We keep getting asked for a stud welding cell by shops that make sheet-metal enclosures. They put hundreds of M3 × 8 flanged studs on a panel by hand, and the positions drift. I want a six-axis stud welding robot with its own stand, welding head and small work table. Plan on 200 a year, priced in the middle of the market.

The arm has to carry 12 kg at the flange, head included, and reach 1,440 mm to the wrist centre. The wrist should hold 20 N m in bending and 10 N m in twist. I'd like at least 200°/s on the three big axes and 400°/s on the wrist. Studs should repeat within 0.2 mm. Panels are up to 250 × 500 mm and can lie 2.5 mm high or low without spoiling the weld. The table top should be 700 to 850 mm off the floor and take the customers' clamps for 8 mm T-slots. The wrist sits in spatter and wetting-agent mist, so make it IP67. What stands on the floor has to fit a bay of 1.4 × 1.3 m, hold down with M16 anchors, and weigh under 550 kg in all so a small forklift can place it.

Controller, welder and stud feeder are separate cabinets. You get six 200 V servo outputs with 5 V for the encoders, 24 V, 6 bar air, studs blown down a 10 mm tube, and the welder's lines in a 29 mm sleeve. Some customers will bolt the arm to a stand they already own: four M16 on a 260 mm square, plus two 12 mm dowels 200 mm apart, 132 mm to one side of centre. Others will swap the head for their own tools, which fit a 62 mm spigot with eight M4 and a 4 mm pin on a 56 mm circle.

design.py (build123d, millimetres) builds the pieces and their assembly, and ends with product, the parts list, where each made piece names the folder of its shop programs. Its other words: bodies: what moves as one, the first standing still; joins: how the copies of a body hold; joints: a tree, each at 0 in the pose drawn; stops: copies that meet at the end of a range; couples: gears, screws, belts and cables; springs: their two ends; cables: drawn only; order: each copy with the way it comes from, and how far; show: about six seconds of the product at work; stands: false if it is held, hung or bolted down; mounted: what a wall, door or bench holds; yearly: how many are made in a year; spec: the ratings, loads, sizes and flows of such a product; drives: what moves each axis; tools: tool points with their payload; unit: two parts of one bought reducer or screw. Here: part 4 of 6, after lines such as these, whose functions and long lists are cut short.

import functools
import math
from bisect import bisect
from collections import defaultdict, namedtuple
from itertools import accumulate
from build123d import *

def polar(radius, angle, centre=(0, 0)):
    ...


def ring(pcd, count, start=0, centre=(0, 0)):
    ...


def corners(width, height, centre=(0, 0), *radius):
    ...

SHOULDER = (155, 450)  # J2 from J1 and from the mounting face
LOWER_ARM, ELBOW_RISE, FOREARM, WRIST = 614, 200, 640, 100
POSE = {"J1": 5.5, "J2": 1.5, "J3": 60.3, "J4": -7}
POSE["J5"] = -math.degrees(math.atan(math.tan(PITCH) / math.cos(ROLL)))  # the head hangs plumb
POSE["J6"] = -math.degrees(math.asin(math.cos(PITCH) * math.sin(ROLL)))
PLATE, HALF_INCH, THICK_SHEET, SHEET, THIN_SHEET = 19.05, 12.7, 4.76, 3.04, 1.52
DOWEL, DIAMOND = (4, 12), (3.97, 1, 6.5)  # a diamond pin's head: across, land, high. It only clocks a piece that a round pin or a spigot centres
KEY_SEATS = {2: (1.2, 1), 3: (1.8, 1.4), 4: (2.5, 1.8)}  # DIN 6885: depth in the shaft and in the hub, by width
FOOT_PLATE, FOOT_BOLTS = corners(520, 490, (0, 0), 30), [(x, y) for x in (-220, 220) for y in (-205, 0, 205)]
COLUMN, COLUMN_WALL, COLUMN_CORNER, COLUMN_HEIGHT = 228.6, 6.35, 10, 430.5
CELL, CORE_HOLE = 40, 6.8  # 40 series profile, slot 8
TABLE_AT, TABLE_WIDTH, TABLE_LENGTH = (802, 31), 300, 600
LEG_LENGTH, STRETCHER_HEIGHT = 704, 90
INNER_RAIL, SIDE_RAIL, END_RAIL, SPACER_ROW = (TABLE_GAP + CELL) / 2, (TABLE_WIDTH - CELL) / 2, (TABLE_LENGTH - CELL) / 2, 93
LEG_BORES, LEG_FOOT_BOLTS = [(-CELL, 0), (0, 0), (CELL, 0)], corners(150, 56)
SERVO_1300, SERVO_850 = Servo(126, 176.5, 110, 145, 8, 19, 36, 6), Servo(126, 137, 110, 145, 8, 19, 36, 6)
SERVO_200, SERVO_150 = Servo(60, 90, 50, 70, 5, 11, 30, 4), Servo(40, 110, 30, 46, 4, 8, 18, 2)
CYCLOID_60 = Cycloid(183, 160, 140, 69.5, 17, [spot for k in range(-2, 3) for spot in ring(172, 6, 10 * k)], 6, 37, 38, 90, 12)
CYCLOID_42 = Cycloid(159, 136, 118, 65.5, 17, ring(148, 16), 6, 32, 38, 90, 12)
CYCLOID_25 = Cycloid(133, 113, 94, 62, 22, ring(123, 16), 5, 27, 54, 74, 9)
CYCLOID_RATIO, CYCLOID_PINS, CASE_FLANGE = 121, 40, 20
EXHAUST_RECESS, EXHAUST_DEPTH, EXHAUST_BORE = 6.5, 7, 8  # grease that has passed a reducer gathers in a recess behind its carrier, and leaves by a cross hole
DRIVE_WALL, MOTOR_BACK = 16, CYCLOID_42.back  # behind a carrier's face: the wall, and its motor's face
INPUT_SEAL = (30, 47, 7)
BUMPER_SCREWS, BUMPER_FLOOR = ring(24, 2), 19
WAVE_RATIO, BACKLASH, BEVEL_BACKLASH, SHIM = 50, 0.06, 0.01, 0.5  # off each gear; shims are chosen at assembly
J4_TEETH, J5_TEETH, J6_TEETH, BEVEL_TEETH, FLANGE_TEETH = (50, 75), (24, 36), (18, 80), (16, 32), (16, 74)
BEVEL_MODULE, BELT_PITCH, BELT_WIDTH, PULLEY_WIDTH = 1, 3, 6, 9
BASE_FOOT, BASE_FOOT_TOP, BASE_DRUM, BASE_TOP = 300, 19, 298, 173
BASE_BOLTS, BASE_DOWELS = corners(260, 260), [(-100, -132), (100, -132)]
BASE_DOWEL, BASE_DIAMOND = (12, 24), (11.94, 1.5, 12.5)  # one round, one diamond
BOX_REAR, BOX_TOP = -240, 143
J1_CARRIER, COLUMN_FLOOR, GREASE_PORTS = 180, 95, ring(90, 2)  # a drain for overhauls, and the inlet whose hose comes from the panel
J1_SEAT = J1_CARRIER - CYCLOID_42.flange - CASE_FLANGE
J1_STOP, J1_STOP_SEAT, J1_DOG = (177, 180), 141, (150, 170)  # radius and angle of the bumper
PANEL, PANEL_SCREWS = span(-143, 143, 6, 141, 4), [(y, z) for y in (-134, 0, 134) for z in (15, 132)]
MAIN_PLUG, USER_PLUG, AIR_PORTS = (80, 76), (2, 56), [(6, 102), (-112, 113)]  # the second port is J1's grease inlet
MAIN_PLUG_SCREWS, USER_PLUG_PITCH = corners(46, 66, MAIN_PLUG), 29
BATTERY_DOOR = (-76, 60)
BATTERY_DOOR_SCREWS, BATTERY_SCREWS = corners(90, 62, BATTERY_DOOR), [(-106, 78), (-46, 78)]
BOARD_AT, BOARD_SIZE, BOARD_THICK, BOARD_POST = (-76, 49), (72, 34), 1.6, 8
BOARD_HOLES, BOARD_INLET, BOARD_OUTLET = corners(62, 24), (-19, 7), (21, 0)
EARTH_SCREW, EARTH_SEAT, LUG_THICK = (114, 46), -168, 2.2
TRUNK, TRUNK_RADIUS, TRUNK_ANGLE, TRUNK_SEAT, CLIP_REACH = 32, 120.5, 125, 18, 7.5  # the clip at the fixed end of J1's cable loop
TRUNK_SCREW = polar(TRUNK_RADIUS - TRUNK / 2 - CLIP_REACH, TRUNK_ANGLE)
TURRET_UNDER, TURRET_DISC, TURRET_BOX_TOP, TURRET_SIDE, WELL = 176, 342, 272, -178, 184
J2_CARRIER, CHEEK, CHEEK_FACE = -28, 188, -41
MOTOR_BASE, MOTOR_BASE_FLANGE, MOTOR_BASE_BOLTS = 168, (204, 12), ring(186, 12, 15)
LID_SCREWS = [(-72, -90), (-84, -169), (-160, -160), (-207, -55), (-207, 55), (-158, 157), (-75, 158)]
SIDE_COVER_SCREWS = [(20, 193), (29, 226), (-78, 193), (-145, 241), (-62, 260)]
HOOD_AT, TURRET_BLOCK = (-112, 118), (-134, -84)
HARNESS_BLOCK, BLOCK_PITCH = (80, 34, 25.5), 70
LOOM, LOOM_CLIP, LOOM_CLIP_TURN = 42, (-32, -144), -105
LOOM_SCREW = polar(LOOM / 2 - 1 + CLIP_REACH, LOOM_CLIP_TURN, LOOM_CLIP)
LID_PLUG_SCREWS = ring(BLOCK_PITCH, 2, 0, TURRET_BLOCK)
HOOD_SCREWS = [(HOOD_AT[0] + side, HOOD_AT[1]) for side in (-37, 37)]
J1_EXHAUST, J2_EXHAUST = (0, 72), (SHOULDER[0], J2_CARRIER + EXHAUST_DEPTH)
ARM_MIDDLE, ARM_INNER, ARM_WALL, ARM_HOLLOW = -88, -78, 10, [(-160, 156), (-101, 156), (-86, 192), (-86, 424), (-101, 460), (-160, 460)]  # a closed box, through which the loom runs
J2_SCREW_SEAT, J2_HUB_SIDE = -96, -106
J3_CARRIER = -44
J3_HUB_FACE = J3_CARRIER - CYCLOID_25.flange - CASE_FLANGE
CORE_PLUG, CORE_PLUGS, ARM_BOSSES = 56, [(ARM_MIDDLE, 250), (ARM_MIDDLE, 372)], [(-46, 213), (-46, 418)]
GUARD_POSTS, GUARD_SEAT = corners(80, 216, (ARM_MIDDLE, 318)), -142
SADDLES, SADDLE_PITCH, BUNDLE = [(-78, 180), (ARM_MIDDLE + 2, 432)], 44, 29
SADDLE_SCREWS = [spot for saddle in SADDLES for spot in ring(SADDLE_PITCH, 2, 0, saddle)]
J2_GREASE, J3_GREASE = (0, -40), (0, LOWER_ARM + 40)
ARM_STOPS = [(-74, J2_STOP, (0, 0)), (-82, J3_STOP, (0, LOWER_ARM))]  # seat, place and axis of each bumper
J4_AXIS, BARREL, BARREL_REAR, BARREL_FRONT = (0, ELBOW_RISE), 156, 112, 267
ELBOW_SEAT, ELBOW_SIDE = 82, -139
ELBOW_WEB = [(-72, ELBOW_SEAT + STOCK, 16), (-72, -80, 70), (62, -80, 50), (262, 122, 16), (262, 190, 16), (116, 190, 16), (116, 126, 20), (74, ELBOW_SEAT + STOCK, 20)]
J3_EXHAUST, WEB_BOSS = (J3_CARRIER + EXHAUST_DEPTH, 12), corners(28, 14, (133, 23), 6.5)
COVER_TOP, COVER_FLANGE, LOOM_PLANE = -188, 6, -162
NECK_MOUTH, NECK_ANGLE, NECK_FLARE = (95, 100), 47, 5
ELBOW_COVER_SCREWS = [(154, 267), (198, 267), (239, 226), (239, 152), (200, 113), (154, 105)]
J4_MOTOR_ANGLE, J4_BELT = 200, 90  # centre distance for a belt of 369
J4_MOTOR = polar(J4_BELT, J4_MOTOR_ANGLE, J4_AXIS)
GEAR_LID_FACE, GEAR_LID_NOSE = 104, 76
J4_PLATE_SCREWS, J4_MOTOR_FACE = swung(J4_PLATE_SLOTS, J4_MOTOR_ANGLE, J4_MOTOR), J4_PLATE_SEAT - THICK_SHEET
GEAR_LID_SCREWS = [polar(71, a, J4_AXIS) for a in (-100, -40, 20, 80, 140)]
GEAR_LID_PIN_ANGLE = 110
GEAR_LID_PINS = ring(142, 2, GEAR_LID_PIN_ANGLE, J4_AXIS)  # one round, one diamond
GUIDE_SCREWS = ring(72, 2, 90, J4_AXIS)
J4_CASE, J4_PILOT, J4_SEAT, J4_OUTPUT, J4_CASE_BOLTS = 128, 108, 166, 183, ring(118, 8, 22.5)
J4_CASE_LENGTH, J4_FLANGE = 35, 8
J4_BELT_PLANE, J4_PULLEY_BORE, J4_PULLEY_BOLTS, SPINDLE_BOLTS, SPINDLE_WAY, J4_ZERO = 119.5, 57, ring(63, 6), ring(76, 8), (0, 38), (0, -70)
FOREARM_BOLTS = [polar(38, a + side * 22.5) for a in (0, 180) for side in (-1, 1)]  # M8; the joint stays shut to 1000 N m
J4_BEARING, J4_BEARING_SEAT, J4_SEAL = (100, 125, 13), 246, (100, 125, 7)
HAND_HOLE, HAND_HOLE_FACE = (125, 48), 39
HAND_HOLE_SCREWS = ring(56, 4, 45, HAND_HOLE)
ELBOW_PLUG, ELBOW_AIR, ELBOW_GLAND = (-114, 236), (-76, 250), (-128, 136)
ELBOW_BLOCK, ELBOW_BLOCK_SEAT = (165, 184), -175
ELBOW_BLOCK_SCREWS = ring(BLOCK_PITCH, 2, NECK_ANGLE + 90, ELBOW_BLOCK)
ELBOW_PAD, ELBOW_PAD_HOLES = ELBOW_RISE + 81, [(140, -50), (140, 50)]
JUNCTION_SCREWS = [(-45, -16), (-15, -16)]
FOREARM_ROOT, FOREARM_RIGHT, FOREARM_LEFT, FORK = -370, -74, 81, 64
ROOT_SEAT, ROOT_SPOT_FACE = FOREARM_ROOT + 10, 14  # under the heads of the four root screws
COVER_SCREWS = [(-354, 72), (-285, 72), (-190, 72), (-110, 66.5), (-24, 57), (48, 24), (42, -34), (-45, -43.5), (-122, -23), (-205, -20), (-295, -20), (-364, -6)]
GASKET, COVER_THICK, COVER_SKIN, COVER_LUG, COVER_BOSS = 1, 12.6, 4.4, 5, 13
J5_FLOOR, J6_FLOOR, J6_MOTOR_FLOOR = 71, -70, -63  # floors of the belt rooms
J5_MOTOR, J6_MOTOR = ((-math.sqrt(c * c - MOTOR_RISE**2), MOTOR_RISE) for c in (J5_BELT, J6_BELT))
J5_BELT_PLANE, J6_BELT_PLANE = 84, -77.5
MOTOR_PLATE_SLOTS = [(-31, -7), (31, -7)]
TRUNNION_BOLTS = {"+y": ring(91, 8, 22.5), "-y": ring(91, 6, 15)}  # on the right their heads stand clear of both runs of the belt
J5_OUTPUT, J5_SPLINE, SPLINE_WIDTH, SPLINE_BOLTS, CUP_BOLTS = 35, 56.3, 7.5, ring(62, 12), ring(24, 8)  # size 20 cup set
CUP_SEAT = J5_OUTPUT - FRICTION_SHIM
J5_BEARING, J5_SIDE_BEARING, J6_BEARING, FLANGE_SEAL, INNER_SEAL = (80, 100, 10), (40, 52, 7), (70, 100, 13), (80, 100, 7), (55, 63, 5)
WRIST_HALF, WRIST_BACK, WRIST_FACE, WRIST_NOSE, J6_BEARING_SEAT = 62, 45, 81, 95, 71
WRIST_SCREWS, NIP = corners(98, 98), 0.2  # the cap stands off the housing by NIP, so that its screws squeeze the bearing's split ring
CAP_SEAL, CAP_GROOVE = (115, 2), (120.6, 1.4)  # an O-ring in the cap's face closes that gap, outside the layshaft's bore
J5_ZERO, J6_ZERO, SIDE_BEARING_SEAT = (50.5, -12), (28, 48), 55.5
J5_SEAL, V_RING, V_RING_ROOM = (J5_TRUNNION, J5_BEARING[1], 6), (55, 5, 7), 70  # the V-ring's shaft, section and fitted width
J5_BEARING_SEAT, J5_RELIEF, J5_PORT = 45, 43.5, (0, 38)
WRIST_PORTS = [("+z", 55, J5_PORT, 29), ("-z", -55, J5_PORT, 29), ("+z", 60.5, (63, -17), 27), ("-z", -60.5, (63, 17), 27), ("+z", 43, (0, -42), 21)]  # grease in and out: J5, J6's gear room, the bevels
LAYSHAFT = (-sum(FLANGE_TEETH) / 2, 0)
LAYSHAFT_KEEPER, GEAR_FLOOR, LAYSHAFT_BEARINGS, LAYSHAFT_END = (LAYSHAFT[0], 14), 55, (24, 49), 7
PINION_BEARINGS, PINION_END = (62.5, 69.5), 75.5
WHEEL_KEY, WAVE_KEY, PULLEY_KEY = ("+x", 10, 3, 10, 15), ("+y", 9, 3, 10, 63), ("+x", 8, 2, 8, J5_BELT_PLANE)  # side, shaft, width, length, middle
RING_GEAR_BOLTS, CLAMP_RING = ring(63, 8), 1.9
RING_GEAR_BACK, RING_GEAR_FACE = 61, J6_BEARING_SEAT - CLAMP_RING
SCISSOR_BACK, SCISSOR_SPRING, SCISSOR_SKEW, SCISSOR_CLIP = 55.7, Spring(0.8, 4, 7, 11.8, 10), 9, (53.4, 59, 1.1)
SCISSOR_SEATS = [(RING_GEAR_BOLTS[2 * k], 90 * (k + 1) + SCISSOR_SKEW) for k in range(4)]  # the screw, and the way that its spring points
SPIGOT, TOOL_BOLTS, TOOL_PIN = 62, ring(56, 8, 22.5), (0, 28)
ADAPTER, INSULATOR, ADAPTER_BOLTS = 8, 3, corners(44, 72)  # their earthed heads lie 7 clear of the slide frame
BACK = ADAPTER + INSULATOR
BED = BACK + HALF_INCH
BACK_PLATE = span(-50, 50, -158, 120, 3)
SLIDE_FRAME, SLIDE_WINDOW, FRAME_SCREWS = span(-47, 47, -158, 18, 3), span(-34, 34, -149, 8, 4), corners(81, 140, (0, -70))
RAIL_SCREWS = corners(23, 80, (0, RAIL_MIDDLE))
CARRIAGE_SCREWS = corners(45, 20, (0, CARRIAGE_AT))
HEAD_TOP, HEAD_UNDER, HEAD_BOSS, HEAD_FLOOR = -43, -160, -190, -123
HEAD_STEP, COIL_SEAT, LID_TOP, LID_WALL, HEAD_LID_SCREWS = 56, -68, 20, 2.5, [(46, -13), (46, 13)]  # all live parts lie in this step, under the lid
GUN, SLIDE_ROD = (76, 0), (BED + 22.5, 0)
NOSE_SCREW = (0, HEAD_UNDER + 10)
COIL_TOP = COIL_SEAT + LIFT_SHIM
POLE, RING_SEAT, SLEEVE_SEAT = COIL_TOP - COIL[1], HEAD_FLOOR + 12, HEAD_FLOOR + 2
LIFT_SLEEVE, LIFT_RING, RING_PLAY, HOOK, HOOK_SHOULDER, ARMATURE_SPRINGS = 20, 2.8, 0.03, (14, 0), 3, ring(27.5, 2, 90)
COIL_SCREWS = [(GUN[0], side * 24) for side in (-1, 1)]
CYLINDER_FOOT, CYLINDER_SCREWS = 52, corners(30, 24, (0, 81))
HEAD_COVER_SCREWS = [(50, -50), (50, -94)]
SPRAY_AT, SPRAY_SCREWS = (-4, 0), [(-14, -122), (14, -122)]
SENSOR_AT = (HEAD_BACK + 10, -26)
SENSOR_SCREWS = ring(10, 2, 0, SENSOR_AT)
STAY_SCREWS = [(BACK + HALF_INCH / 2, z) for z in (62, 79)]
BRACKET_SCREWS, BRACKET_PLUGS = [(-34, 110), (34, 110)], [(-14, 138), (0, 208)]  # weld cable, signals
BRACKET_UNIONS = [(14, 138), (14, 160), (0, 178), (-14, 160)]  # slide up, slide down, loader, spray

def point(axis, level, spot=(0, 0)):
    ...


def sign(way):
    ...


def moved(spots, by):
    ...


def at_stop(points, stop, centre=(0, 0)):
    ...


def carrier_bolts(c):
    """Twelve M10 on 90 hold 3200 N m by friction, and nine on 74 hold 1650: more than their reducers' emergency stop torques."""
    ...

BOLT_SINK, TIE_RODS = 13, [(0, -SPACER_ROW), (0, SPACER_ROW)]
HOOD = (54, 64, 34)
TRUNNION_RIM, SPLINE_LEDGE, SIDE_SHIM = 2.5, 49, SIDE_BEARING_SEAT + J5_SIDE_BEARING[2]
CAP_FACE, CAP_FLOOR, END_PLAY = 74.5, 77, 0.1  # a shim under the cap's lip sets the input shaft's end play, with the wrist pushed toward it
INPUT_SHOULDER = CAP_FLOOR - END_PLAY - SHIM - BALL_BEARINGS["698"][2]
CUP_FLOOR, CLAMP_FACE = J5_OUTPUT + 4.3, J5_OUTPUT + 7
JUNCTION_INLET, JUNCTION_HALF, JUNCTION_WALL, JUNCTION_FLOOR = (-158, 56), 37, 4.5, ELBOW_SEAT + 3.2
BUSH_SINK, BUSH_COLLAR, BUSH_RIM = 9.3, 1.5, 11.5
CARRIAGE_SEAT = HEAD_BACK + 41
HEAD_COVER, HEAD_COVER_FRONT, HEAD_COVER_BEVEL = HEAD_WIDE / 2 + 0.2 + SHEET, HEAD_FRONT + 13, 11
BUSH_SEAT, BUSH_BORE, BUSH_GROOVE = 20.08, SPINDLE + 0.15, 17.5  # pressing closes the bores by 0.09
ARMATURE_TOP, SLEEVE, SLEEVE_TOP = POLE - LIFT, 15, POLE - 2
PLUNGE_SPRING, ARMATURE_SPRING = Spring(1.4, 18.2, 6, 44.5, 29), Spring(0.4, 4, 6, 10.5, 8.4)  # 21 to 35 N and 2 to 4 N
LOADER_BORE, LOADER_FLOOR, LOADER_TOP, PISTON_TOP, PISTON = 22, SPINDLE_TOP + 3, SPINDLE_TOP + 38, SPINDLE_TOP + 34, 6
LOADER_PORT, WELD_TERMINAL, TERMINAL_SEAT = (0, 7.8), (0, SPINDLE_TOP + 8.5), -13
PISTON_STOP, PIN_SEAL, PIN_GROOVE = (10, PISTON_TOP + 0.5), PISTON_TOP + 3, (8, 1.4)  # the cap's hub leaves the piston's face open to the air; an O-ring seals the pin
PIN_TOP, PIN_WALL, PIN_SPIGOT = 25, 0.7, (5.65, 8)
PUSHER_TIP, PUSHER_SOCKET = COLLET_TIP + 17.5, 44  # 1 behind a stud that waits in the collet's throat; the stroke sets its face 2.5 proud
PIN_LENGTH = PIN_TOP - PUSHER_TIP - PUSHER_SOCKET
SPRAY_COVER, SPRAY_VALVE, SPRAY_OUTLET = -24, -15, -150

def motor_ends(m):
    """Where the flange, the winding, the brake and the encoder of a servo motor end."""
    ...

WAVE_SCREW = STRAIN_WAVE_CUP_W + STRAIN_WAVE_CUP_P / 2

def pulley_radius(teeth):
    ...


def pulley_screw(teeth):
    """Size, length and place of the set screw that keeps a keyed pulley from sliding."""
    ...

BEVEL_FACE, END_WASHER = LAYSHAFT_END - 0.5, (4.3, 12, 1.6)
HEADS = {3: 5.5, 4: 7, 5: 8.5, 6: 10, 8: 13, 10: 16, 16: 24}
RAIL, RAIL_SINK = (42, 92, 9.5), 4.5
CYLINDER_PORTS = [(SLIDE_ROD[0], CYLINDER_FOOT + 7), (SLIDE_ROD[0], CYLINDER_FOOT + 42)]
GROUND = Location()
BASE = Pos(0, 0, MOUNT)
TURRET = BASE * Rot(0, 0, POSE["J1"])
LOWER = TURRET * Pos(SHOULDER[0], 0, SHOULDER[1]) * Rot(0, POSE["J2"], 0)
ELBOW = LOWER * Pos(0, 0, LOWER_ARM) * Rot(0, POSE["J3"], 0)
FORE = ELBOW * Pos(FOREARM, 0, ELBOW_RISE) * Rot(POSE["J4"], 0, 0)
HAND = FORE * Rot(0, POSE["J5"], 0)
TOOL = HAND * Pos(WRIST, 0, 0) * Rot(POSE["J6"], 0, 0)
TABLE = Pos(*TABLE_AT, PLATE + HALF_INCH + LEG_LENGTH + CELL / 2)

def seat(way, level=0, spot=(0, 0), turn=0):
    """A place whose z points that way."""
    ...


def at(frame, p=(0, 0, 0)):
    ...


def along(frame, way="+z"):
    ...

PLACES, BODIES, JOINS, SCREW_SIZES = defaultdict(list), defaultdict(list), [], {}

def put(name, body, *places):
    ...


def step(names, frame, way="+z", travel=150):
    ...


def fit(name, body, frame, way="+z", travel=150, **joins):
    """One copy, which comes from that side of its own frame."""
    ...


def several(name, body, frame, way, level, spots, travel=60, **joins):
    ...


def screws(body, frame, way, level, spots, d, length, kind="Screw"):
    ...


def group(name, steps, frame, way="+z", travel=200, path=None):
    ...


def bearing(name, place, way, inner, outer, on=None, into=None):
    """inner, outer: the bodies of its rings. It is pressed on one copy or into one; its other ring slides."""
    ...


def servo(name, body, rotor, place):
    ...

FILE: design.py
def cycloid(size, c, case, case_body, carrier_body, place):
    name = f"Reducer {size}"
    names = put(case, case_body, place) + put(f"{name} carrier", carrier_body, place)
    names += put(f"{name} main bearing", carrier_body, *[place * Pos(0, 0, z) for z in (10, 40.1)])
    names += put(f"{name} disc", carrier_body, *[place * Pos(0, 0, z) for z in (21, 30.5)])
    names += put(f"{name} crankshaft", carrier_body, *[place * Pos(*s) for s in ring(2 * c.crank, 3)])
    return [step(names, place), fit(f"{name} O-ring", case_body, place * Pos(0, 0, c.flange + CASE_FLANGE + 5.4))]


def main_motor(axis, size, c, motor, body, housing, place, turn=0, washer=0, path=None):
    """The carrier's bolts, the input seal with its lip toward the grease, and the motor with its input gear, which comes straight in or along a path."""
    spin, rotor = place * Rot(0, 0, turn), f"{axis} rotor"
    return [*([several("Washer M10", body, place, "-z", -DRIVE_WALL, carrier_bolts(c))] if washer else []),
            screws(body, place, "-z", -DRIVE_WALL - washer, carrier_bolts(c), 10, 30),
            fit("Input seal", body, place * seat("-z", INPUT_SEAL[2] - DRIVE_WALL), press=housing),
            *group(f"{axis} motor", [servo(motor, body, rotor, spin * Pos(0, 0, -c.back)), fit(f"Reducer {size} input gear", rotor, spin),
                                     screws(rotor, spin, "+z", c.length - 2.5, [(0, 0)], 6, 10 * round((c.length + c.back - 25) / 10))], place, "-z", 360, path),
            screws(body, place, "-z", motor_ends(SERVO_850)[0] - c.back, ring(SERVO_850.pcd, 4, 45), 8, 25)]


def bumper(body, frame, way, level, stop, centre=(0, 0)):
    return [fit("Stop bumper", body, frame * seat(way, level, polar(*stop, centre), stop[1])), screws(body, frame, way, level + BUMPER_FLOOR, at_stop(BUMPER_SCREWS, stop, centre), 10, 35)]


def diamond_pin(body, place, into):
    return fit("Diamond pin 4x12", body, place * Pos(0, 0, DIAMOND[2] - DOWEL[1]), travel=60, press=into)


def stand():
    column, pin_foot = 2 * PLATE, BASE_DIAMOND[2] - BASE_DOWEL[1]
    return [fit("Floor plate", "base", GROUND),
            *group("pedestal", [fit("Pedestal foot", "base", Pos(0, 0, PLATE)), fit("Pedestal column", "base", Pos(0, 0, column), weld="Pedestal foot-1"),  # MIG fillets all round
                                fit("Pedestal top", "base", Pos(0, 0, column + COLUMN_HEIGHT), weld="Pedestal column-1")], GROUND),
            several("Washer M16", "base", GROUND, "+z", column, FOOT_BOLTS), several("Foot bolt M16x40", "base", GROUND, "+z", column + 3, FOOT_BOLTS),
            several("Dowel 12x24", "base", BASE, "+z", pin_foot, BASE_DOWELS[:1], press="Pedestal top-1"),
            fit("Diamond pin 12x24", "base", BASE * seat("+z", pin_foot, BASE_DOWELS[1], 90), travel=60, press="Pedestal top-1")]


def table():
    sunk, under, sides = CELL / 2 - BOLT_SINK, -CELL / 2 - LEG_LENGTH, ("-y", "+y")
    level = under + STRETCHER_HEIGHT
    steps = [fit("Stretcher", "base", TABLE * seat("+y", 0, (0, level)))]
    for way in sides:
        y = sign(way) * END_RAIL
        leg = TABLE * Pos(0, y, under + LEG_LENGTH / 2) * Rot(0, 0, 90 - 90 * sign(way))
        steps += [fit("Table leg", "base", leg, "+y"), screws("base", TABLE, way, y + sign(way) * sunk, moved(LEG_BORES[::2], (0, level)), 8, 45),
                  fit("Leg foot", "base", TABLE * Pos(0, y, under - HALF_INCH), "-z"), screws("base", TABLE, "-z", under - HALF_INCH + 8.2, moved(LEG_BORES[::2], (0, y)), 8, 25)]
    rows, ends = [(-SPACER_ROW, 0), (SPACER_ROW, 0)], [(-END_RAIL, 0), (END_RAIL, 0)]
    steps += [fit("End rail", "base", TABLE * seat(way, 0, (-sign(way) * END_RAIL, 0), 90), "+y") for way in ("+x", "-x")]
    steps += [screws("base", TABLE, "+z", sunk, [(0, -END_RAIL), (0, END_RAIL)], 8, 45)]
    steps += [step(put("Inner rail", "base", *[TABLE * seat(way, 0, (sign(way) * INNER_RAIL, 0), 90) for way in sides]), TABLE)]
    steps += [screws("base", TABLE, way, sign(way) * (END_RAIL + sunk), [(-INNER_RAIL, 0), (INNER_RAIL, 0)], 8, 45) for way in sides]
    steps += [step(put("Table spacer", "base", *[TABLE * seat("+x", 2 * k * INNER_RAIL, row) for row in rows for k in (-1, 0, 1)]), TABLE)]
    for way in ("-x", "+x"):
        steps += [fit("Side rail", "base", TABLE * seat("+y", 0, (sign(way) * SIDE_RAIL, 0), 90 * sign(way)), "+y"), screws("base", TABLE, way, sign(way) * (SIDE_RAIL + sunk), ends, 8, 45)]
    steps += [several("Tie rod", "base", TABLE, "+x", TIE_ROD / 2, rows, 320)]
    for way in ("-x", "+x"):
        steps += [several("Washer M6", "base", TABLE, way, sign(way) * (SIDE_RAIL + sunk), rows), several("Nut M6", "base", TABLE, way, sign(way) * (SIDE_RAIL + sunk + 1.6), rows)]
    steps += [fit("End cap", "base", TABLE * seat("-y", -TABLE_LENGTH / 2, (SIDE_RAIL, 0)), press="Side rail-2")]
    return [*group("table", steps, TABLE, "+x", 400), screws("base", TABLE, "+z", under, [s for way in sides for s in moved(LEG_FOOT_BOLTS, (0, sign(way) * END_RAIL))], 8, 25)]


TIE_ROD = 295
J1_DRIVE, J2_DRIVE, J3_DRIVE = TURRET * seat("-z", J1_CARRIER), TURRET * seat("-y", J2_CARRIER, SHOULDER), ELBOW * seat("-y", J3_CARRIER)
PANEL_FACE = BOX_REAR - THICK_SHEET


def turn_case(name, place):
    """A reducer's case stands as the link that it is bolted to."""
    PLACES[name][-1] = place


def base_and_j1():
    door = BASE * Pos(PANEL_FACE, 0, 0)
    posts = moved(BOARD_HOLES, BOARD_AT)
    steps = [*group("base", [fit("Base", "base", BASE), several("Grease plug", "base", BASE, "-z", COLUMN_FLOOR - 1, GREASE_PORTS[:1], 120),
                             fit("Grease elbow", "base", BASE * seat("-z", COLUMN_FLOOR, GREASE_PORTS[1], 180), travel=120),
                             fit("Earth lug", "base", BASE * seat("-x", EARTH_SEAT, EARTH_SCREW, 90)), {**screws("base", BASE, "-x", EARTH_SEAT - LUG_THICK, [EARTH_SCREW], 5, 8), "travel": 100},
                             fit("Trunk clip", "base", BASE * seat("+z", TRUNK_SEAT, polar(TRUNK_RADIUS, TRUNK_ANGLE), TRUNK_ANGLE + 180), travel=180),
                             {**screws("base", BASE, "+z", TRUNK_SEAT + 1.5, [TRUNK_SCREW], 5, 8), "travel": 180}], BASE),
             several("Washer M16", "base", BASE, "+z", BASE_FOOT_TOP, BASE_BOLTS), several("Bolt M16x40", "base", BASE, "+z", BASE_FOOT_TOP + 3, BASE_BOLTS),
             *bumper("base", BASE, "+z", J1_STOP_SEAT, J1_STOP),
             *group("J1 reducer", cycloid(42, CYCLOID_42, "J1 reducer case", "base", "turret", J1_DRIVE), BASE),
             screws("base", BASE, "+z", J1_SEAT + CASE_FLANGE, CYCLOID_42.screws, 6, 30),
             *group("turret", [fit("J1 motor base", "turret", TURRET * Pos(0, 0, J1_CARRIER)), several("Grease plug", "turret", TURRET, "+y", MOTOR_BASE / 2 - 0.5, [(0, J1_CARRIER + EXHAUST_DEPTH)]),
                               fit("Turret", "turret", TURRET), several("Grease plug", "turret", TURRET, "+z", J1_CARRIER + MOTOR_BACK, [J1_EXHAUST]),
                               several("Grease plug", "turret", TURRET, "+z", SHOULDER[1] + CHEEK / 2, [J2_EXHAUST]),
                               screws("turret", TURRET, "-z", TURRET_UNDER, MOTOR_BASE_BOLTS, 8, 25), fit("Trunk grommet", "turret", TURRET, "-z", 40)], TURRET),
             *main_motor("J1", 42, CYCLOID_42, "Servo 850 W", "turret", "J1 motor base-1", J1_DRIVE,
                         path=[along(TURRET, move) for move in ((0, 0, 110), (-6, 0, 0), (0, 0, 330))]),  # lowered past the shoulder's cheek, then centred
             *group("panel", [fit("Connector panel", "base", BASE * Pos(BOX_REAR, 0, 0)), several("Air port", "base", door, "-x", 0, AIR_PORTS),
                              several("Lock nut M16x1", "base", BASE, "+x", BOX_REAR, AIR_PORTS), several("Air plug", "base", door, "-x", -16, AIR_PORTS)], BASE, "-x"),
             screws("base", BASE, "-x", PANEL_FACE, PANEL_SCREWS, 5, 12),
             fit("Main connector", "base", door * seat("-x", 0, MAIN_PLUG)), screws("base", door, "-x", -4, MAIN_PLUG_SCREWS, 4, 8),
             fit("User connector", "base", door * seat("-x", 0, USER_PLUG)), screws("base", door, "-x", -3, corners(USER_PLUG_PITCH, USER_PLUG_PITCH, USER_PLUG), 3, 8),
             *group("battery door", [fit("Battery door", "base", door), several("Board pillar", "base", door, "+x", 0, posts),
                                     fit("Battery board", "base", door * seat("+x", BOARD_POST, BOARD_AT)), screws("base", door, "+x", BOARD_POST + BOARD_THICK, posts, 3, 6),
                                     fit("Battery pack", "base", door * seat("+x", 0, (BATTERY_DOOR[0], BATTERY_SCREWS[0][1]))), screws("base", door, "+x", 17, BATTERY_SCREWS, 3, 20)], door, "-x"),
             screws("base", door, "-x", -SHEET, BATTERY_DOOR_SCREWS, 4, 8)]
    turn_case("J1 reducer case", BASE * seat("-z", J1_CARRIER))
    return steps


GUARD_FACE = GUARD_SEAT - THICK_SHEET


def j2_and_j3():
    steps = [*group("J2 reducer", cycloid(60, CYCLOID_60, "J2 reducer case", "lower arm", "turret", J2_DRIVE), J2_DRIVE),
             *main_motor("J2", 60, CYCLOID_60, "Servo 1300 W", "turret", "Turret-1", J2_DRIVE),
             *group("lower arm", [fit("Lower arm", "lower arm", LOWER), *[s for stop in ARM_STOPS for s in bumper("lower arm", LOWER, "+y", *stop)],
                                  several("Core plug", "lower arm", LOWER, "+y", ARM_INNER, CORE_PLUGS, press="Lower arm-1")], LOWER, "-y"),
             screws("lower arm", LOWER, "-y", J2_SCREW_SEAT, CYCLOID_60.screws, 6, 45, "Hub screw"),
             *group("J3 reducer", cycloid(25, CYCLOID_25, "J3 reducer case", "lower arm", "elbow", J3_DRIVE), J3_DRIVE, "-z"),
             screws("lower arm", LOWER, "+y", J3_HUB_FACE + CASE_FLANGE, moved(CYCLOID_25.screws, (0, LOWER_ARM)), 5, 30),
             fit("Elbow housing", "elbow", ELBOW, "+y"),
             *main_motor("J3", 25, CYCLOID_25, "Servo 850 W", "elbow", "Elbow housing-1", J3_DRIVE, 180, washer=2),  # hardened washers keep the heads from sinking into the aluminium
             several("Grease plug", "elbow", ELBOW, "-x", ELBOW_WEB[0][0], [J3_EXHAUST]),
             several("Grease plug", "lower arm", LOWER, "-y", -115, [J2_GREASE]), several("Grease plug", "lower arm", LOWER, "-y", -133, [J3_GREASE])]
    turn_case("J2 reducer case", LOWER * seat("-y", J2_CARRIER))
    turn_case("J3 reducer case", LOWER * seat("-y", J3_CARRIER, (0, LOWER_ARM)))
    return steps


J4_DRIVE, J4_ROTOR = ELBOW * seat("+x", J4_SEAT, J4_AXIS), ELBOW * seat("+x", J4_MOTOR_FACE, J4_MOTOR, J4_MOTOR_ANGLE - 90)
J4_SPINDLE = FORE * seat("+x", J4_OUTPUT - FOREARM)


def j4():
    wheel, small = J4_DRIVE * Pos(0, 0, J4_BELT_PLANE - J4_SEAT), J4_ROTOR * Pos(0, 0, J4_BELT_PLANE - J4_MOTOR_FACE)
    reducer = put("J4 reducer case", "elbow", J4_DRIVE) + put("J4 reducer output", "forearm", J4_DRIVE * Rot(0, 0, POSE["J4"])) + put("J4 wave generator", "J4 input", J4_DRIVE)
    reducer += put("J4 input seal", "elbow", J4_DRIVE * seat("-z", -J4_CASE_LENGTH)) + put("J4 inner seal", "forearm", J4_DRIVE * Pos(0, 0, -4))
    return [step(reducer, J4_DRIVE, "-z"), screws("elbow", J4_DRIVE, "-z", -J4_CASE_LENGTH, J4_CASE_BOLTS, 5, 20),
            fit("Pulley 75", "J4 input", wheel, "-z"), screws("J4 input", wheel, "-z", -PULLEY_WIDTH / 2, J4_PULLEY_BOLTS, 3, 16),
            several("Dowel 4x12", "elbow", ELBOW, "-x", BARREL_REAR + 6.5, GEAR_LID_PINS[:1], press="Elbow housing-1"),
            diamond_pin("elbow", ELBOW * seat("-x", BARREL_REAR, GEAR_LID_PINS[1], GEAR_LID_PIN_ANGLE + 90), "Elbow housing-1"),
            {"put": put("J4 belt", "elbow", wheel * Rot(0, 0, J4_MOTOR_ANGLE + 180)), "in_place": "wound"},
            fit("Gear lid", "elbow", ELBOW, "-x"), screws("elbow", ELBOW, "-x", GEAR_LID_FACE + 1, GEAR_LID_SCREWS, 4, 16),
            *group("J4 motor", [servo("Servo 200 W", "elbow", "J4 rotor", J4_ROTOR), fit("J4 motor plate", "elbow", J4_ROTOR * Rot(0, 0, 90)),
                                screws("elbow", J4_ROTOR, "-z", motor_ends(SERVO_200)[0], ring(SERVO_200.pcd, 4, 45), 5, 10), *pulley(J4_TEETH[0], "J4 rotor", small, SERVO_200)], ELBOW, "-x"),
            screws("elbow", ELBOW, "-x", J4_MOTOR_FACE, J4_PLATE_SCREWS, 4, 16),
            fit("Guide tube", "elbow", ELBOW * seat("+x", GEAR_LID_NOSE, J4_AXIS), "-z"), screws("elbow", ELBOW, "-x", GEAR_LID_NOSE - 6, GUIDE_SCREWS, 4, 12),
            fit("J4 spindle", "forearm", J4_SPINDLE), {**screws("forearm", J4_SPINDLE, "+z", 8, SPINDLE_BOLTS, 5, 16), "travel": 110},
            bearing("J4 bearing", ELBOW * seat("+x", J4_BEARING_SEAT, J4_AXIS), "+z", "forearm", "elbow", on="J4 spindle-1"),
            fit("J4 seal", "elbow", ELBOW * seat("+x", BARREL_FRONT - J4_SEAL[2], J4_AXIS), press="Elbow housing-1"),
            fit("Forearm", "forearm", FORE, "+x"), screws("forearm", FORE, "+x", ROOT_SEAT, FOREARM_BOLTS, 8, 25)]


J5_DRIVE, J6_DRIVE, FLANGE = FORE * seat("+y"), FORE * seat("-y"), HAND * seat("+x", turn=POSE["J6"])
LAYSHAFT_TURN = 180 / FLANGE_TEETH[0] - POSE["J6"] * FLANGE_TEETH[1] / FLANGE_TEETH[0]
J6_LAYSHAFT = HAND * seat("+x", 0, LAYSHAFT, 180 + LAYSHAFT_TURN)
J6_INPUT = HAND * seat("-y", LAYSHAFT[0], turn=180 / BEVEL_TEETH[0] - LAYSHAFT_TURN * BEVEL_TEETH[1] / BEVEL_TEETH[0])


def pulley(teeth, body, place, m=SERVO_150):
    d, length, level = pulley_screw(teeth)
    return [fit(f"Pulley {teeth}", body, place), fit(f"Set screw M{d}x{length}", body, place * seat("+y", m.shaft / 2 - 0.01 + length, (0, level)), travel=pulley_radius(teeth) + 4)]


def key(body, place, way, shaft, width, length, level):
    return fit(f"Key {width}x{length}", body, place * seat(way, shaft / 2 - KEY_SEATS[width][0], (0, level), 90), travel=20)


def belt_drive(axis, way, floor, plane, spot, teeth, driven):
    """A wrist motor on its plate, with both pulleys and the belt."""
    place, rotor, outer = FORE * seat(way, floor, spot, 90 - 90 * sign(way)), f"{axis} rotor", floor + sign(way) * SHEET
    return [*group(f"{axis} motor", [servo("Servo 150 W", "forearm", rotor, place), fit("Motor plate", "forearm", FORE * Pos(point("y", min(floor, outer), spot)), way),
                                     screws("forearm", FORE, way, outer, ring(SERVO_150.pcd, 2, 45, spot), 4, 8), *pulley(teeth[0], rotor, place * Pos(0, 0, abs(plane - floor)))], FORE, way),
            screws("forearm", FORE, way, outer, moved(MOTOR_PLATE_SLOTS, spot), 4, 10), *pulley(teeth[1], f"{axis} input", driven),
            fit("Motor plug", "forearm", FORE * seat("-y" if sign(way) > 0 else "+y", floor - sign(way) * SERVO_150.length, spot, 180), travel=60),  # through the hand window in the far wall
            {"put": put(f"{axis} belt", "forearm", FORE * seat(way, plane, turn=math.degrees(math.atan2(-spot[1], -spot[0])))), "in_place": "wound"}]  # laid over the pulleys with the motor slid in


def wrist():
    front, cup, spline, (rear, fore) = HAND * seat("+x"), HAND * seat("+y"), Pos(0, 0, J5_SPLINE), LAYSHAFT_BEARINGS
    layshaft, pinion = dict(inner="J6 layshaft", outer="wrist", on="J6 layshaft-1"), dict(inner="J6 input", outer="forearm", on="Bevel pinion-1")
    springs = [FLANGE * Pos(*screw, RING_GEAR_BACK - 2.1) * Rot(0, 0, angle) * seat("+x", HEADS[3] / 2) for screw, angle in SCISSOR_SEATS]
    hand = [fit("Wrist housing", "wrist", HAND), {"put": put("Bevel wheel", "J6 layshaft", J6_LAYSHAFT), "path": [along(HAND, (-4, 0, 0)), along(HAND, (0, -60, 0))]},
            *group("layshaft", [fit("J6 layshaft", "J6 layshaft", J6_LAYSHAFT), bearing("Bearing 6900", J6_LAYSHAFT * Pos(0, 0, fore), "-z", **layshaft),
                                fit("Layshaft spacer", "J6 layshaft", J6_LAYSHAFT * seat("-z", fore)), bearing("Bearing 6800", J6_LAYSHAFT * Pos(0, 0, rear), "-z", **layshaft),
                                fit("Bevel shim", "J6 layshaft", J6_LAYSHAFT * seat("-z", rear)), key("J6 layshaft", J6_LAYSHAFT, *WHEEL_KEY)], front),
            fit("Washer M4", "wrist", HAND * seat("+x", GEAR_FLOOR, LAYSHAFT_KEEPER)), {**screws("wrist", HAND, "+x", GEAR_FLOOR + 0.8, [LAYSHAFT_KEEPER], 4, 6), "travel": 60},
            {"put": put("End washer", "J6 layshaft", J6_LAYSHAFT * seat("-z", BEVEL_FACE)), "path": [along(HAND, (-6, 0, 0)), along(HAND, (0, -60, 0))]},
            {**screws("J6 layshaft", J6_LAYSHAFT, "-z", BEVEL_FACE - END_WASHER[2], [(0, 0)], 4, 10), "travel": 80}, several("Grease plug", "wrist", HAND, "-x", -44, [LAYSHAFT]),
            fit("J6 inner seal", "wrist", front * seat("-z", 49 + INNER_SEAL[2]), "-z", press="Wrist housing-1"),
            *group("flange", [fit("Tool flange", "flange", FLANGE), diamond_pin("flange", FLANGE * Pos(*TOOL_PIN, WRIST), "Tool flange-1"),
                              bearing("J6 bearing", FLANGE * Pos(0, 0, J6_BEARING_SEAT), "-z", "flange", "wrist", on="Tool flange-1"),
                              fit("J6 clamp ring", "flange", FLANGE, "-z"), fit("J6 ring gear", "flange", FLANGE, "-z"), screws("flange", FLANGE, "-z", RING_GEAR_BACK, RING_GEAR_BOLTS, 3, 16),
                              step(put("Scissor spring", "flange", *springs), FLANGE, "-z"), fit("J6 scissor gear", "flange", FLANGE * Rot(0, 0, math.degrees(2 * BACKLASH / FLANGE_TEETH[1])), "-z"),
                              fit("Scissor clip", "flange", FLANGE * seat("-z", SCISSOR_BACK), snap="J6 ring gear-1")], front),
            *group("wrist cap", [fit("Wrist cap", "wrist", front), fit("Flange seal", "wrist", front * Pos(0, 0, WRIST_NOSE - FLANGE_SEAL[2] - 1), press="Wrist cap-1"),
                                 fit("Wrist cap O-ring", "wrist", front * Pos(0, 0, WRIST_FACE + (CAP_GROOVE[1] - NIP) / 2), "-z")], front),
            screws("wrist", front, "+z", WRIST_NOSE - 5, WRIST_SCREWS, 5, 20),
            bearing("J5 side bearing", J6_DRIVE * Pos(0, 0, SIDE_BEARING_SEAT), "+z", "forearm", "wrist", into="Wrist housing-1"),
            bearing("J5 bearing", J5_DRIVE * Pos(0, 0, J5_BEARING_SEAT), "+z", "forearm", "wrist", into="Wrist housing-1"),
            fit("J5 seal", "wrist", cup * Pos(0, 0, WRIST_HALF - J5_SEAL[2]), press="Wrist housing-1")]
    steps = group("wrist", hand, FORE, "+x")
    near, far = (J6_DRIVE * Pos(0, 0, level) for level in PINION_BEARINGS)
    steps += group("J6 input", [fit("Bevel pinion", "J6 input", J6_INPUT), fit("Bevel shim", "J6 input", near * Pos(0, 0, -SHIM)), bearing("Bearing 6900", near, "+z", **pinion),
                                fit("J6 trunnion", "forearm", J6_DRIVE), bearing("Bearing 6900", far, "+z", **pinion), fit("Trunnion shim", "forearm", J6_DRIVE * Pos(0, 0, SIDE_SHIM), "-z"),
                                fit("J5 V-ring seal", "forearm", J6_DRIVE * Pos(0, 0, WRIST_HALF), "-z", press="J6 trunnion-1")], J6_DRIVE)
    steps += [screws("forearm", J6_DRIVE, "+z", TRUNNION_RIM - J6_FLOOR, TRUNNION_BOLTS["-y"], 3, 8),
              fit("J5 trunnion", "forearm", J5_DRIVE), screws("forearm", J5_DRIVE, "+z", J5_FLOOR + TRUNNION_RIM, TRUNNION_BOLTS["+y"], 3, 8),
              fit("Friction shim", "wrist", cup * Pos(0, 0, CUP_SEAT)),
              step(put("J5 flexspline", "wrist", cup * spline) + put("J5 circular spline", "forearm", J5_DRIVE * spline), J5_DRIVE),
              fit("J5 cup clamp", "wrist", cup), screws("wrist", cup, "+z", CLAMP_FACE, CUP_BOLTS, 3, 12),
              *group("J5 input", [fit("J5 input shaft", "J5 input", J5_DRIVE), bearing("Bearing 686", J5_DRIVE * Pos(0, 0, 42), "-z", "J5 input", "wrist", on="J5 input shaft-1"),
                                  key("J5 input", J5_DRIVE, *WAVE_KEY), fit("J5 wave generator", "J5 input", J5_DRIVE * spline),
                                  *[fit("Set screw M3x6", "J5 input", J5_DRIVE * spline * seat(way, sign(way) * 10.5, (0, WAVE_SCREW)), travel=30) for way in ("+x", "-y")],
                                  bearing("Bearing 698", J5_DRIVE * Pos(0, 0, INPUT_SHOULDER), "+z", "J5 input", "forearm", on="J5 input shaft-1"), key("J5 input", J5_DRIVE, *PULLEY_KEY)], J5_DRIVE),
              fit("Input shim", "forearm", J5_DRIVE * Pos(0, 0, CAP_FLOOR - END_PLAY - SHIM)), fit("J5 input cap", "forearm", J5_DRIVE),
              screws("forearm", J5_DRIVE, "+z", CAP_FACE, SPLINE_BOLTS, 3, 25),
              *belt_drive("J5", "+y", J5_FLOOR, J5_BELT_PLANE, J5_MOTOR, J5_TEETH, J5_DRIVE * Pos(0, 0, J5_BELT_PLANE)),
              *belt_drive("J6", "-y", J6_MOTOR_FLOOR, J6_BELT_PLANE, J6_MOTOR, J6_TEETH, J6_INPUT * Pos(0, 0, LAYSHAFT[0] - J6_BELT_PLANE)),
              several("Blanking plug", "forearm", FORE, "-y", J6_FLOOR - 2, [J5_ZERO], press="Forearm-1")]
    for name, way, side in (("Left cover", "+y", FOREARM_LEFT), ("Right cover", "-y", FOREARM_RIGHT)):
        steps += [fit("Cover gasket", "forearm", FORE * Pos(0, min(side, side + sign(way) * GASKET), 0), way), fit(name, "forearm", FORE, way),
                  screws("forearm", FORE, way, side + sign(way) * (GASKET + COVER_LUG), COVER_SCREWS, 4, 12, "Cover screw")]
    return steps

def covers():
    lid = TURRET_BOX_TOP + THICK_SHEET
    return [*group("turret lid", [fit("Turret lid", "turret", TURRET * Pos(0, 0, TURRET_BOX_TOP)), fit("Harness block", "turret", TURRET * seat("-z", TURRET_BOX_TOP, TURRET_BLOCK)),
                                  screws("turret", TURRET, "-z", TURRET_BOX_TOP - HARNESS_BLOCK[2], LID_PLUG_SCREWS, 4, 30), fit("Lid grommet", "turret", TURRET, travel=30),
                                  fit("Loom clip", "turret", TURRET * seat("-z", TURRET_BOX_TOP, LOOM_CLIP, LOOM_CLIP_TURN)),
                                  screws("turret", TURRET, "-z", TURRET_BOX_TOP - 1.5, [LOOM_SCREW], 4, 6)], TURRET, travel=60),
            screws("turret", TURRET, "+z", lid, LID_SCREWS, 5, 12, "Cover screw"),
            fit("Cable hood", "turret", TURRET * seat("-z", lid + HOOD[2], HOOD_AT), "-z"), screws("turret", TURRET, "+z", lid + THIN_SHEET, HOOD_SCREWS, 4, 6),
            fit("Turret side cover", "turret", TURRET * Pos(0, TURRET_SIDE, 0), "-y"), screws("turret", TURRET, "-y", TURRET_SIDE - SHEET, SIDE_COVER_SCREWS, 5, 12, "Cover screw"),
            fit("Harness guard", "lower arm", LOWER * Pos(0, GUARD_SEAT, 0), "-y"), screws("lower arm", LOWER, "-y", GUARD_FACE, GUARD_POSTS, 6, 12),
            several("Bundle saddle", "lower arm", LOWER, "-y", GUARD_FACE, SADDLES), screws("lower arm", LOWER, "-y", GUARD_FACE - 1.5, SADDLE_SCREWS, 4, 6),
            several("Cable gland", "elbow", ELBOW, "-x", BARREL_REAR, [ELBOW_GLAND]),
            *group("elbow cover", [fit("Elbow cover", "elbow", ELBOW), fit("Harness block", "elbow", ELBOW * seat("+y", ELBOW_BLOCK_SEAT, ELBOW_BLOCK, NECK_ANGLE + 90)),
                                   screws("elbow", ELBOW, "+y", ELBOW_BLOCK_SEAT + HARNESS_BLOCK[2], ELBOW_BLOCK_SCREWS, 4, 30)], ELBOW, "-y"),
            screws("elbow", ELBOW, "-y", ELBOW_SIDE - COVER_FLANGE, ELBOW_COVER_SCREWS, 5, 16, "Cover screw"),
            *group("hand hole cover", [fit("Hand hole cover", "elbow", ELBOW * seat("+y", HAND_HOLE_FACE, HAND_HOLE)), fit("Grommet", "elbow", ELBOW * seat("+y", HAND_HOLE_FACE, HAND_HOLE))], ELBOW, "+y"),
            screws("elbow", ELBOW, "+y", HAND_HOLE_FACE + SHEET, HAND_HOLE_SCREWS, 4, 10),
            fit("User connector", "elbow", ELBOW * seat("-x", BARREL_REAR, ELBOW_PLUG)), screws("elbow", ELBOW, "-x", BARREL_REAR - 3, corners(USER_PLUG_PITCH, USER_PLUG_PITCH, ELBOW_PLUG), 3, 8),
            several("Air port", "elbow", ELBOW, "-x", BARREL_REAR, [ELBOW_AIR]), several("Air plug", "elbow", ELBOW, "-x", BARREL_REAR - 16, [ELBOW_AIR]),
            fit("Junction box", "elbow", ELBOW), several("Washer M6", "elbow", ELBOW, "+z", JUNCTION_FLOOR, JUNCTION_SCREWS, 170),
            {**screws("elbow", ELBOW, "+z", JUNCTION_FLOOR + 1.6, JUNCTION_SCREWS, 6, 16), "travel": 170}, several("Conduit fitting", "elbow", ELBOW, "+y", JUNCTION_HALF, [JUNCTION_INLET]),
            fit("Tube saddle", "elbow", ELBOW * seat("+z", ELBOW_PAD, (ELBOW_PAD_HOLES[0][0], 0), 90)), screws("elbow", ELBOW, "+z", ELBOW_PAD + 1.5, ELBOW_PAD_HOLES, 6, 12)]


WELD_AXIS = TOOL * Pos(*GUN)


def welding_head():
    gun, rod = WELD_AXIS, TOOL * Pos(*SLIDE_ROD)
    return [fit("Tool adapter", "flange", TOOL * seat("+x")), screws("flange", TOOL, "+x", ADAPTER - 4.2, TOOL_BOLTS, 4, 10), fit("Insulator", "flange", TOOL * seat("+x", ADAPTER)),
            fit("Back plate", "flange", TOOL, "+x"), several("Insulating bush", "flange", TOOL, "+x", BED - BUSH_SINK, ADAPTER_BOLTS),
            several("Washer M6", "flange", TOOL, "+x", BED - BUSH_SINK + BUSH_COLLAR, ADAPTER_BOLTS), screws("flange", TOOL, "+x", BED - BUSH_SINK + BUSH_COLLAR + 1.6, ADAPTER_BOLTS, 6, 20),
            step(put("Slide rail", "flange", TOOL) + put("Slide carriage", "head", TOOL), TOOL, "+x"), screws("flange", TOOL, "+x", BED + RAIL[2] - RAIL_SINK, RAIL_SCREWS, 4, 12),
            fit("Slide frame", "flange", TOOL, "+x"), screws("flange", TOOL, "+x", BED + HALF_INCH, FRAME_SCREWS, 4, 20),
            *group("head body", [fit("Head body", "head", TOOL), fit("Nose bush", "head", gun, "-z", press="Head body-1"), fit("Upper bush", "head", gun, press="Head body-1"),
                                 several("Set screw M4x10", "head", gun, "+x", BUSH_GROOVE / 2 + 10, [NOSE_SCREW])], TOOL, "+x"),
            {**screws("head", TOOL, "+x", CARRIAGE_SEAT, CARRIAGE_SCREWS, 4, 45), "travel": 80},
            *group("spindle", [fit("Weld spindle", "spindle", gun), fit("Armature sleeve", "spindle", gun, glue="Weld spindle-1"),
                               fit("Lift sleeve", "spindle", gun, glue="Armature sleeve-1")], gun, travel=400),  # epoxy, 5 kN
            *group("armature", [fit("Armature", "armature", gun), fit("Lift ring", "armature", gun, "-z"), several("Lift hook", "armature", gun, "-z", RING_SEAT + LIFT_RING, [HOOK])], gun),
            several("Armature spring", "head", gun, "+z", POLE - ARMATURE_SPRING.fitted, ARMATURE_SPRINGS, 100), fit("Plunge spring", "head", gun * Pos(0, 0, SLEEVE_TOP)),
            several("Lift shim", "head", TOOL, "+z", COIL_SEAT, COIL_SCREWS), fit("Lift coil", "head", gun), screws("head", TOOL, "+z", COIL_TOP + 2, COIL_SCREWS, 4, 10),
            fit("Loading cylinder", "spindle", gun), fit("Weld lug", "spindle", gun * seat("-y", TERMINAL_SEAT, WELD_TERMINAL, 90), travel=60),
            screws("spindle", gun, "-y", TERMINAL_SEAT - LUG_THICK, [WELD_TERMINAL], 5, 8), fit("Return spring", "spindle", gun * Pos(0, 0, LOADER_FLOOR)),
            *group("loader", [fit("Loading pin", "loader", gun * Pos(0, 0, PIN_TOP - PIN_LENGTH)), fit("Loading piston", "loader", gun * Pos(0, 0, PISTON_TOP - PISTON), solder="Loading pin-1"),
                              fit("Pusher", "loader", gun * Pos(0, 0, PUSHER_TIP), "-z", glue="Loading pin-1"), fit("Piston O-ring", "loader", gun * Pos(0, 0, PISTON_TOP - PISTON / 2))], gun, travel=400),
            *group("loading cap", [fit("Loading cap", "spindle", gun, press="Loading cylinder-1"), fit("Pin O-ring", "spindle", gun * Pos(0, 0, PIN_SEAL))], gun),
            several("Air fitting", "spindle", gun, "+z", LOADER_TOP + 2, [LOADER_PORT]),
            fit("Tube coupling", "loader", gun * Pos(0, 0, PIN_TOP), press="Loading pin-1"),  # its toothed ring bites the pin and can be released
            fit("Collet", "spindle", gun, "-z"), fit("Head lid", "head", TOOL), screws("head", TOOL, "+z", HEAD_TOP + LID_WALL, HEAD_LID_SCREWS, 4, 10),
            step(put("Slide cylinder", "flange", TOOL) + put("Slide rod", "head", rod), TOOL), screws("flange", TOOL, "-x", BACK, CYLINDER_SCREWS, 5, 20),
            several("Air fitting", "flange", TOOL, "+y", 22.5, CYLINDER_PORTS),
            fit("Head cover", "head", TOOL * seat("-x", HEAD_COVER_FRONT, turn=180), "-z"), *[screws("head", TOOL, way, sign(way) * HEAD_COVER, HEAD_COVER_SCREWS, 4, 10) for way in ("-y", "+y")],
            fit("Contact sensor", "head", TOOL * seat("-z", HEAD_UNDER, SENSOR_AT)), screws("head", TOOL, "-z", HEAD_UNDER - 50, SENSOR_SCREWS, 4, 60),
            fit("Tube stay", "flange", TOOL * Plane((STAY_SCREWS[0][0], BACK_PLATE[0][0] - SHEET, sum(z for _, z in STAY_SCREWS)), (1, 0, 0), (0, 1, 0)).location, "-z"),
            screws("flange", TOOL, "-y", BACK_PLATE[0][0] - SHEET, STAY_SCREWS, 5, 12),
            fit("Coupling bracket", "flange", TOOL, "+x"), screws("flange", TOOL, "+x", BED + SHEET, BRACKET_SCREWS, 4, 12), several("Line coupling", "flange", TOOL, "+x", BED + SHEET, BRACKET_PLUGS),
            several("Tube union", "flange", TOOL, "+x", BED + SHEET, BRACKET_UNIONS), several("Lock nut M12x1", "flange", TOOL, "-x", BED, BRACKET_PLUGS + BRACKET_UNIONS, 30),
            fit("Spray valve", "flange", TOOL, "-x", 30), fit("Spray cover", "flange", TOOL, "-x", 45), screws("flange", TOOL, "-x", SPRAY_COVER, SPRAY_SCREWS, 3, 40),
            fit("Spray tube", "flange", TOOL * Pos(*SPRAY_AT, SPRAY_OUTLET + 8), "-z", press="Spray valve-1")]  # held by the valve's compression ferrule


def wrist_greased():
    return [screws("wrist", HAND, way, level, [spot], 6, 8, "Grease screw") for way, level, spot, _ in WRIST_PORTS]


# Socket screws are class 12.9. Every screw goes in with threadlocker, and the faces that close a grease room with liquid gasket; neither is drawn
ORDER = stand() + base_and_j1() + j2_and_j3() + j4() + wrist() + covers() + welding_head() + wrist_greased() + table()


# ---------------------------------------------------------------- cables
def run(body, frame, radius, *points):
    """A cable's way on one body: straights between the points, bent at that radius or as wide as they leave room for."""
    points = [Vector(p) for p in points]
    ways = [(b - a).normalized() for a, b in zip(points, points[1:])]
    bends = [0, *(math.tan(math.radians(a.get_angle(b)) / 2) for a, b in zip(ways, ways[1:])), 0]
    room = [(b - a).length / max(p + q, 1e-6) for a, b, p, q in zip(points, points[1:], bends, bends[1:])]
    marks = [(points[0], ways[0])]
    for k in range(1, len(ways)):
        reach = bends[k] * min(radius, room[k - 1], room[k])
        marks += [(points[k] - ways[k - 1] * reach, ways[k - 1]), (points[k] + ways[k] * reach, ways[k])]
    marks.append((points[-1], ways[-1]))
    return [[body, at(frame, p), along(frame, way)] for k, (p, way) in enumerate(marks) if not k or (p - marks[k - 1][0]).length > 2]


def cable(d, finish, *runs):
    return {"d": d, "finish": finish, "through": [mark for marks in runs for mark in marks]}


def coil(body, frame, radius, start, end, low, high):
    """A cable's way round the frame's z, from one angle and height to another."""
    count, rise = math.ceil(abs(end - start) / 45), (high - low) / math.radians(abs(end - start)) / radius
    marks = [(start + (end - start) * k / count, low + (high - low) * k / count) for k in range(count + 1)]
    return [[body, at(frame, (*polar(radius, a), z)), along(frame, Vector(*polar(1, a + math.copysign(90, end - start)), rise).normalized())] for a, z in marks]


def hung(*marks):
    """A free length through marks (body, frame, point) or (body, frame, point, direction)."""
    points, way = [Vector(at(*mark[1:3])) for mark in marks], []
    for k, (body, frame, _, *direction) in enumerate(marks):
        chords = [(b - a).normalized() for a, b in zip(points[max(k - 1, 0):k + 1], points[max(k, 1):k + 2])]
        way.append([body, list(points[k]), along(frame, Vector(*direction).normalized()) if direction else list(sum(chords, Vector()).normalized())])
    return way


def on(body, frame, *points):
    return [(body, frame, *(p if isinstance(p[0], tuple) else [p])) for p in points]


SHEATH, AIR_LINE = "black rubber", "#2a7fd0 plastic"
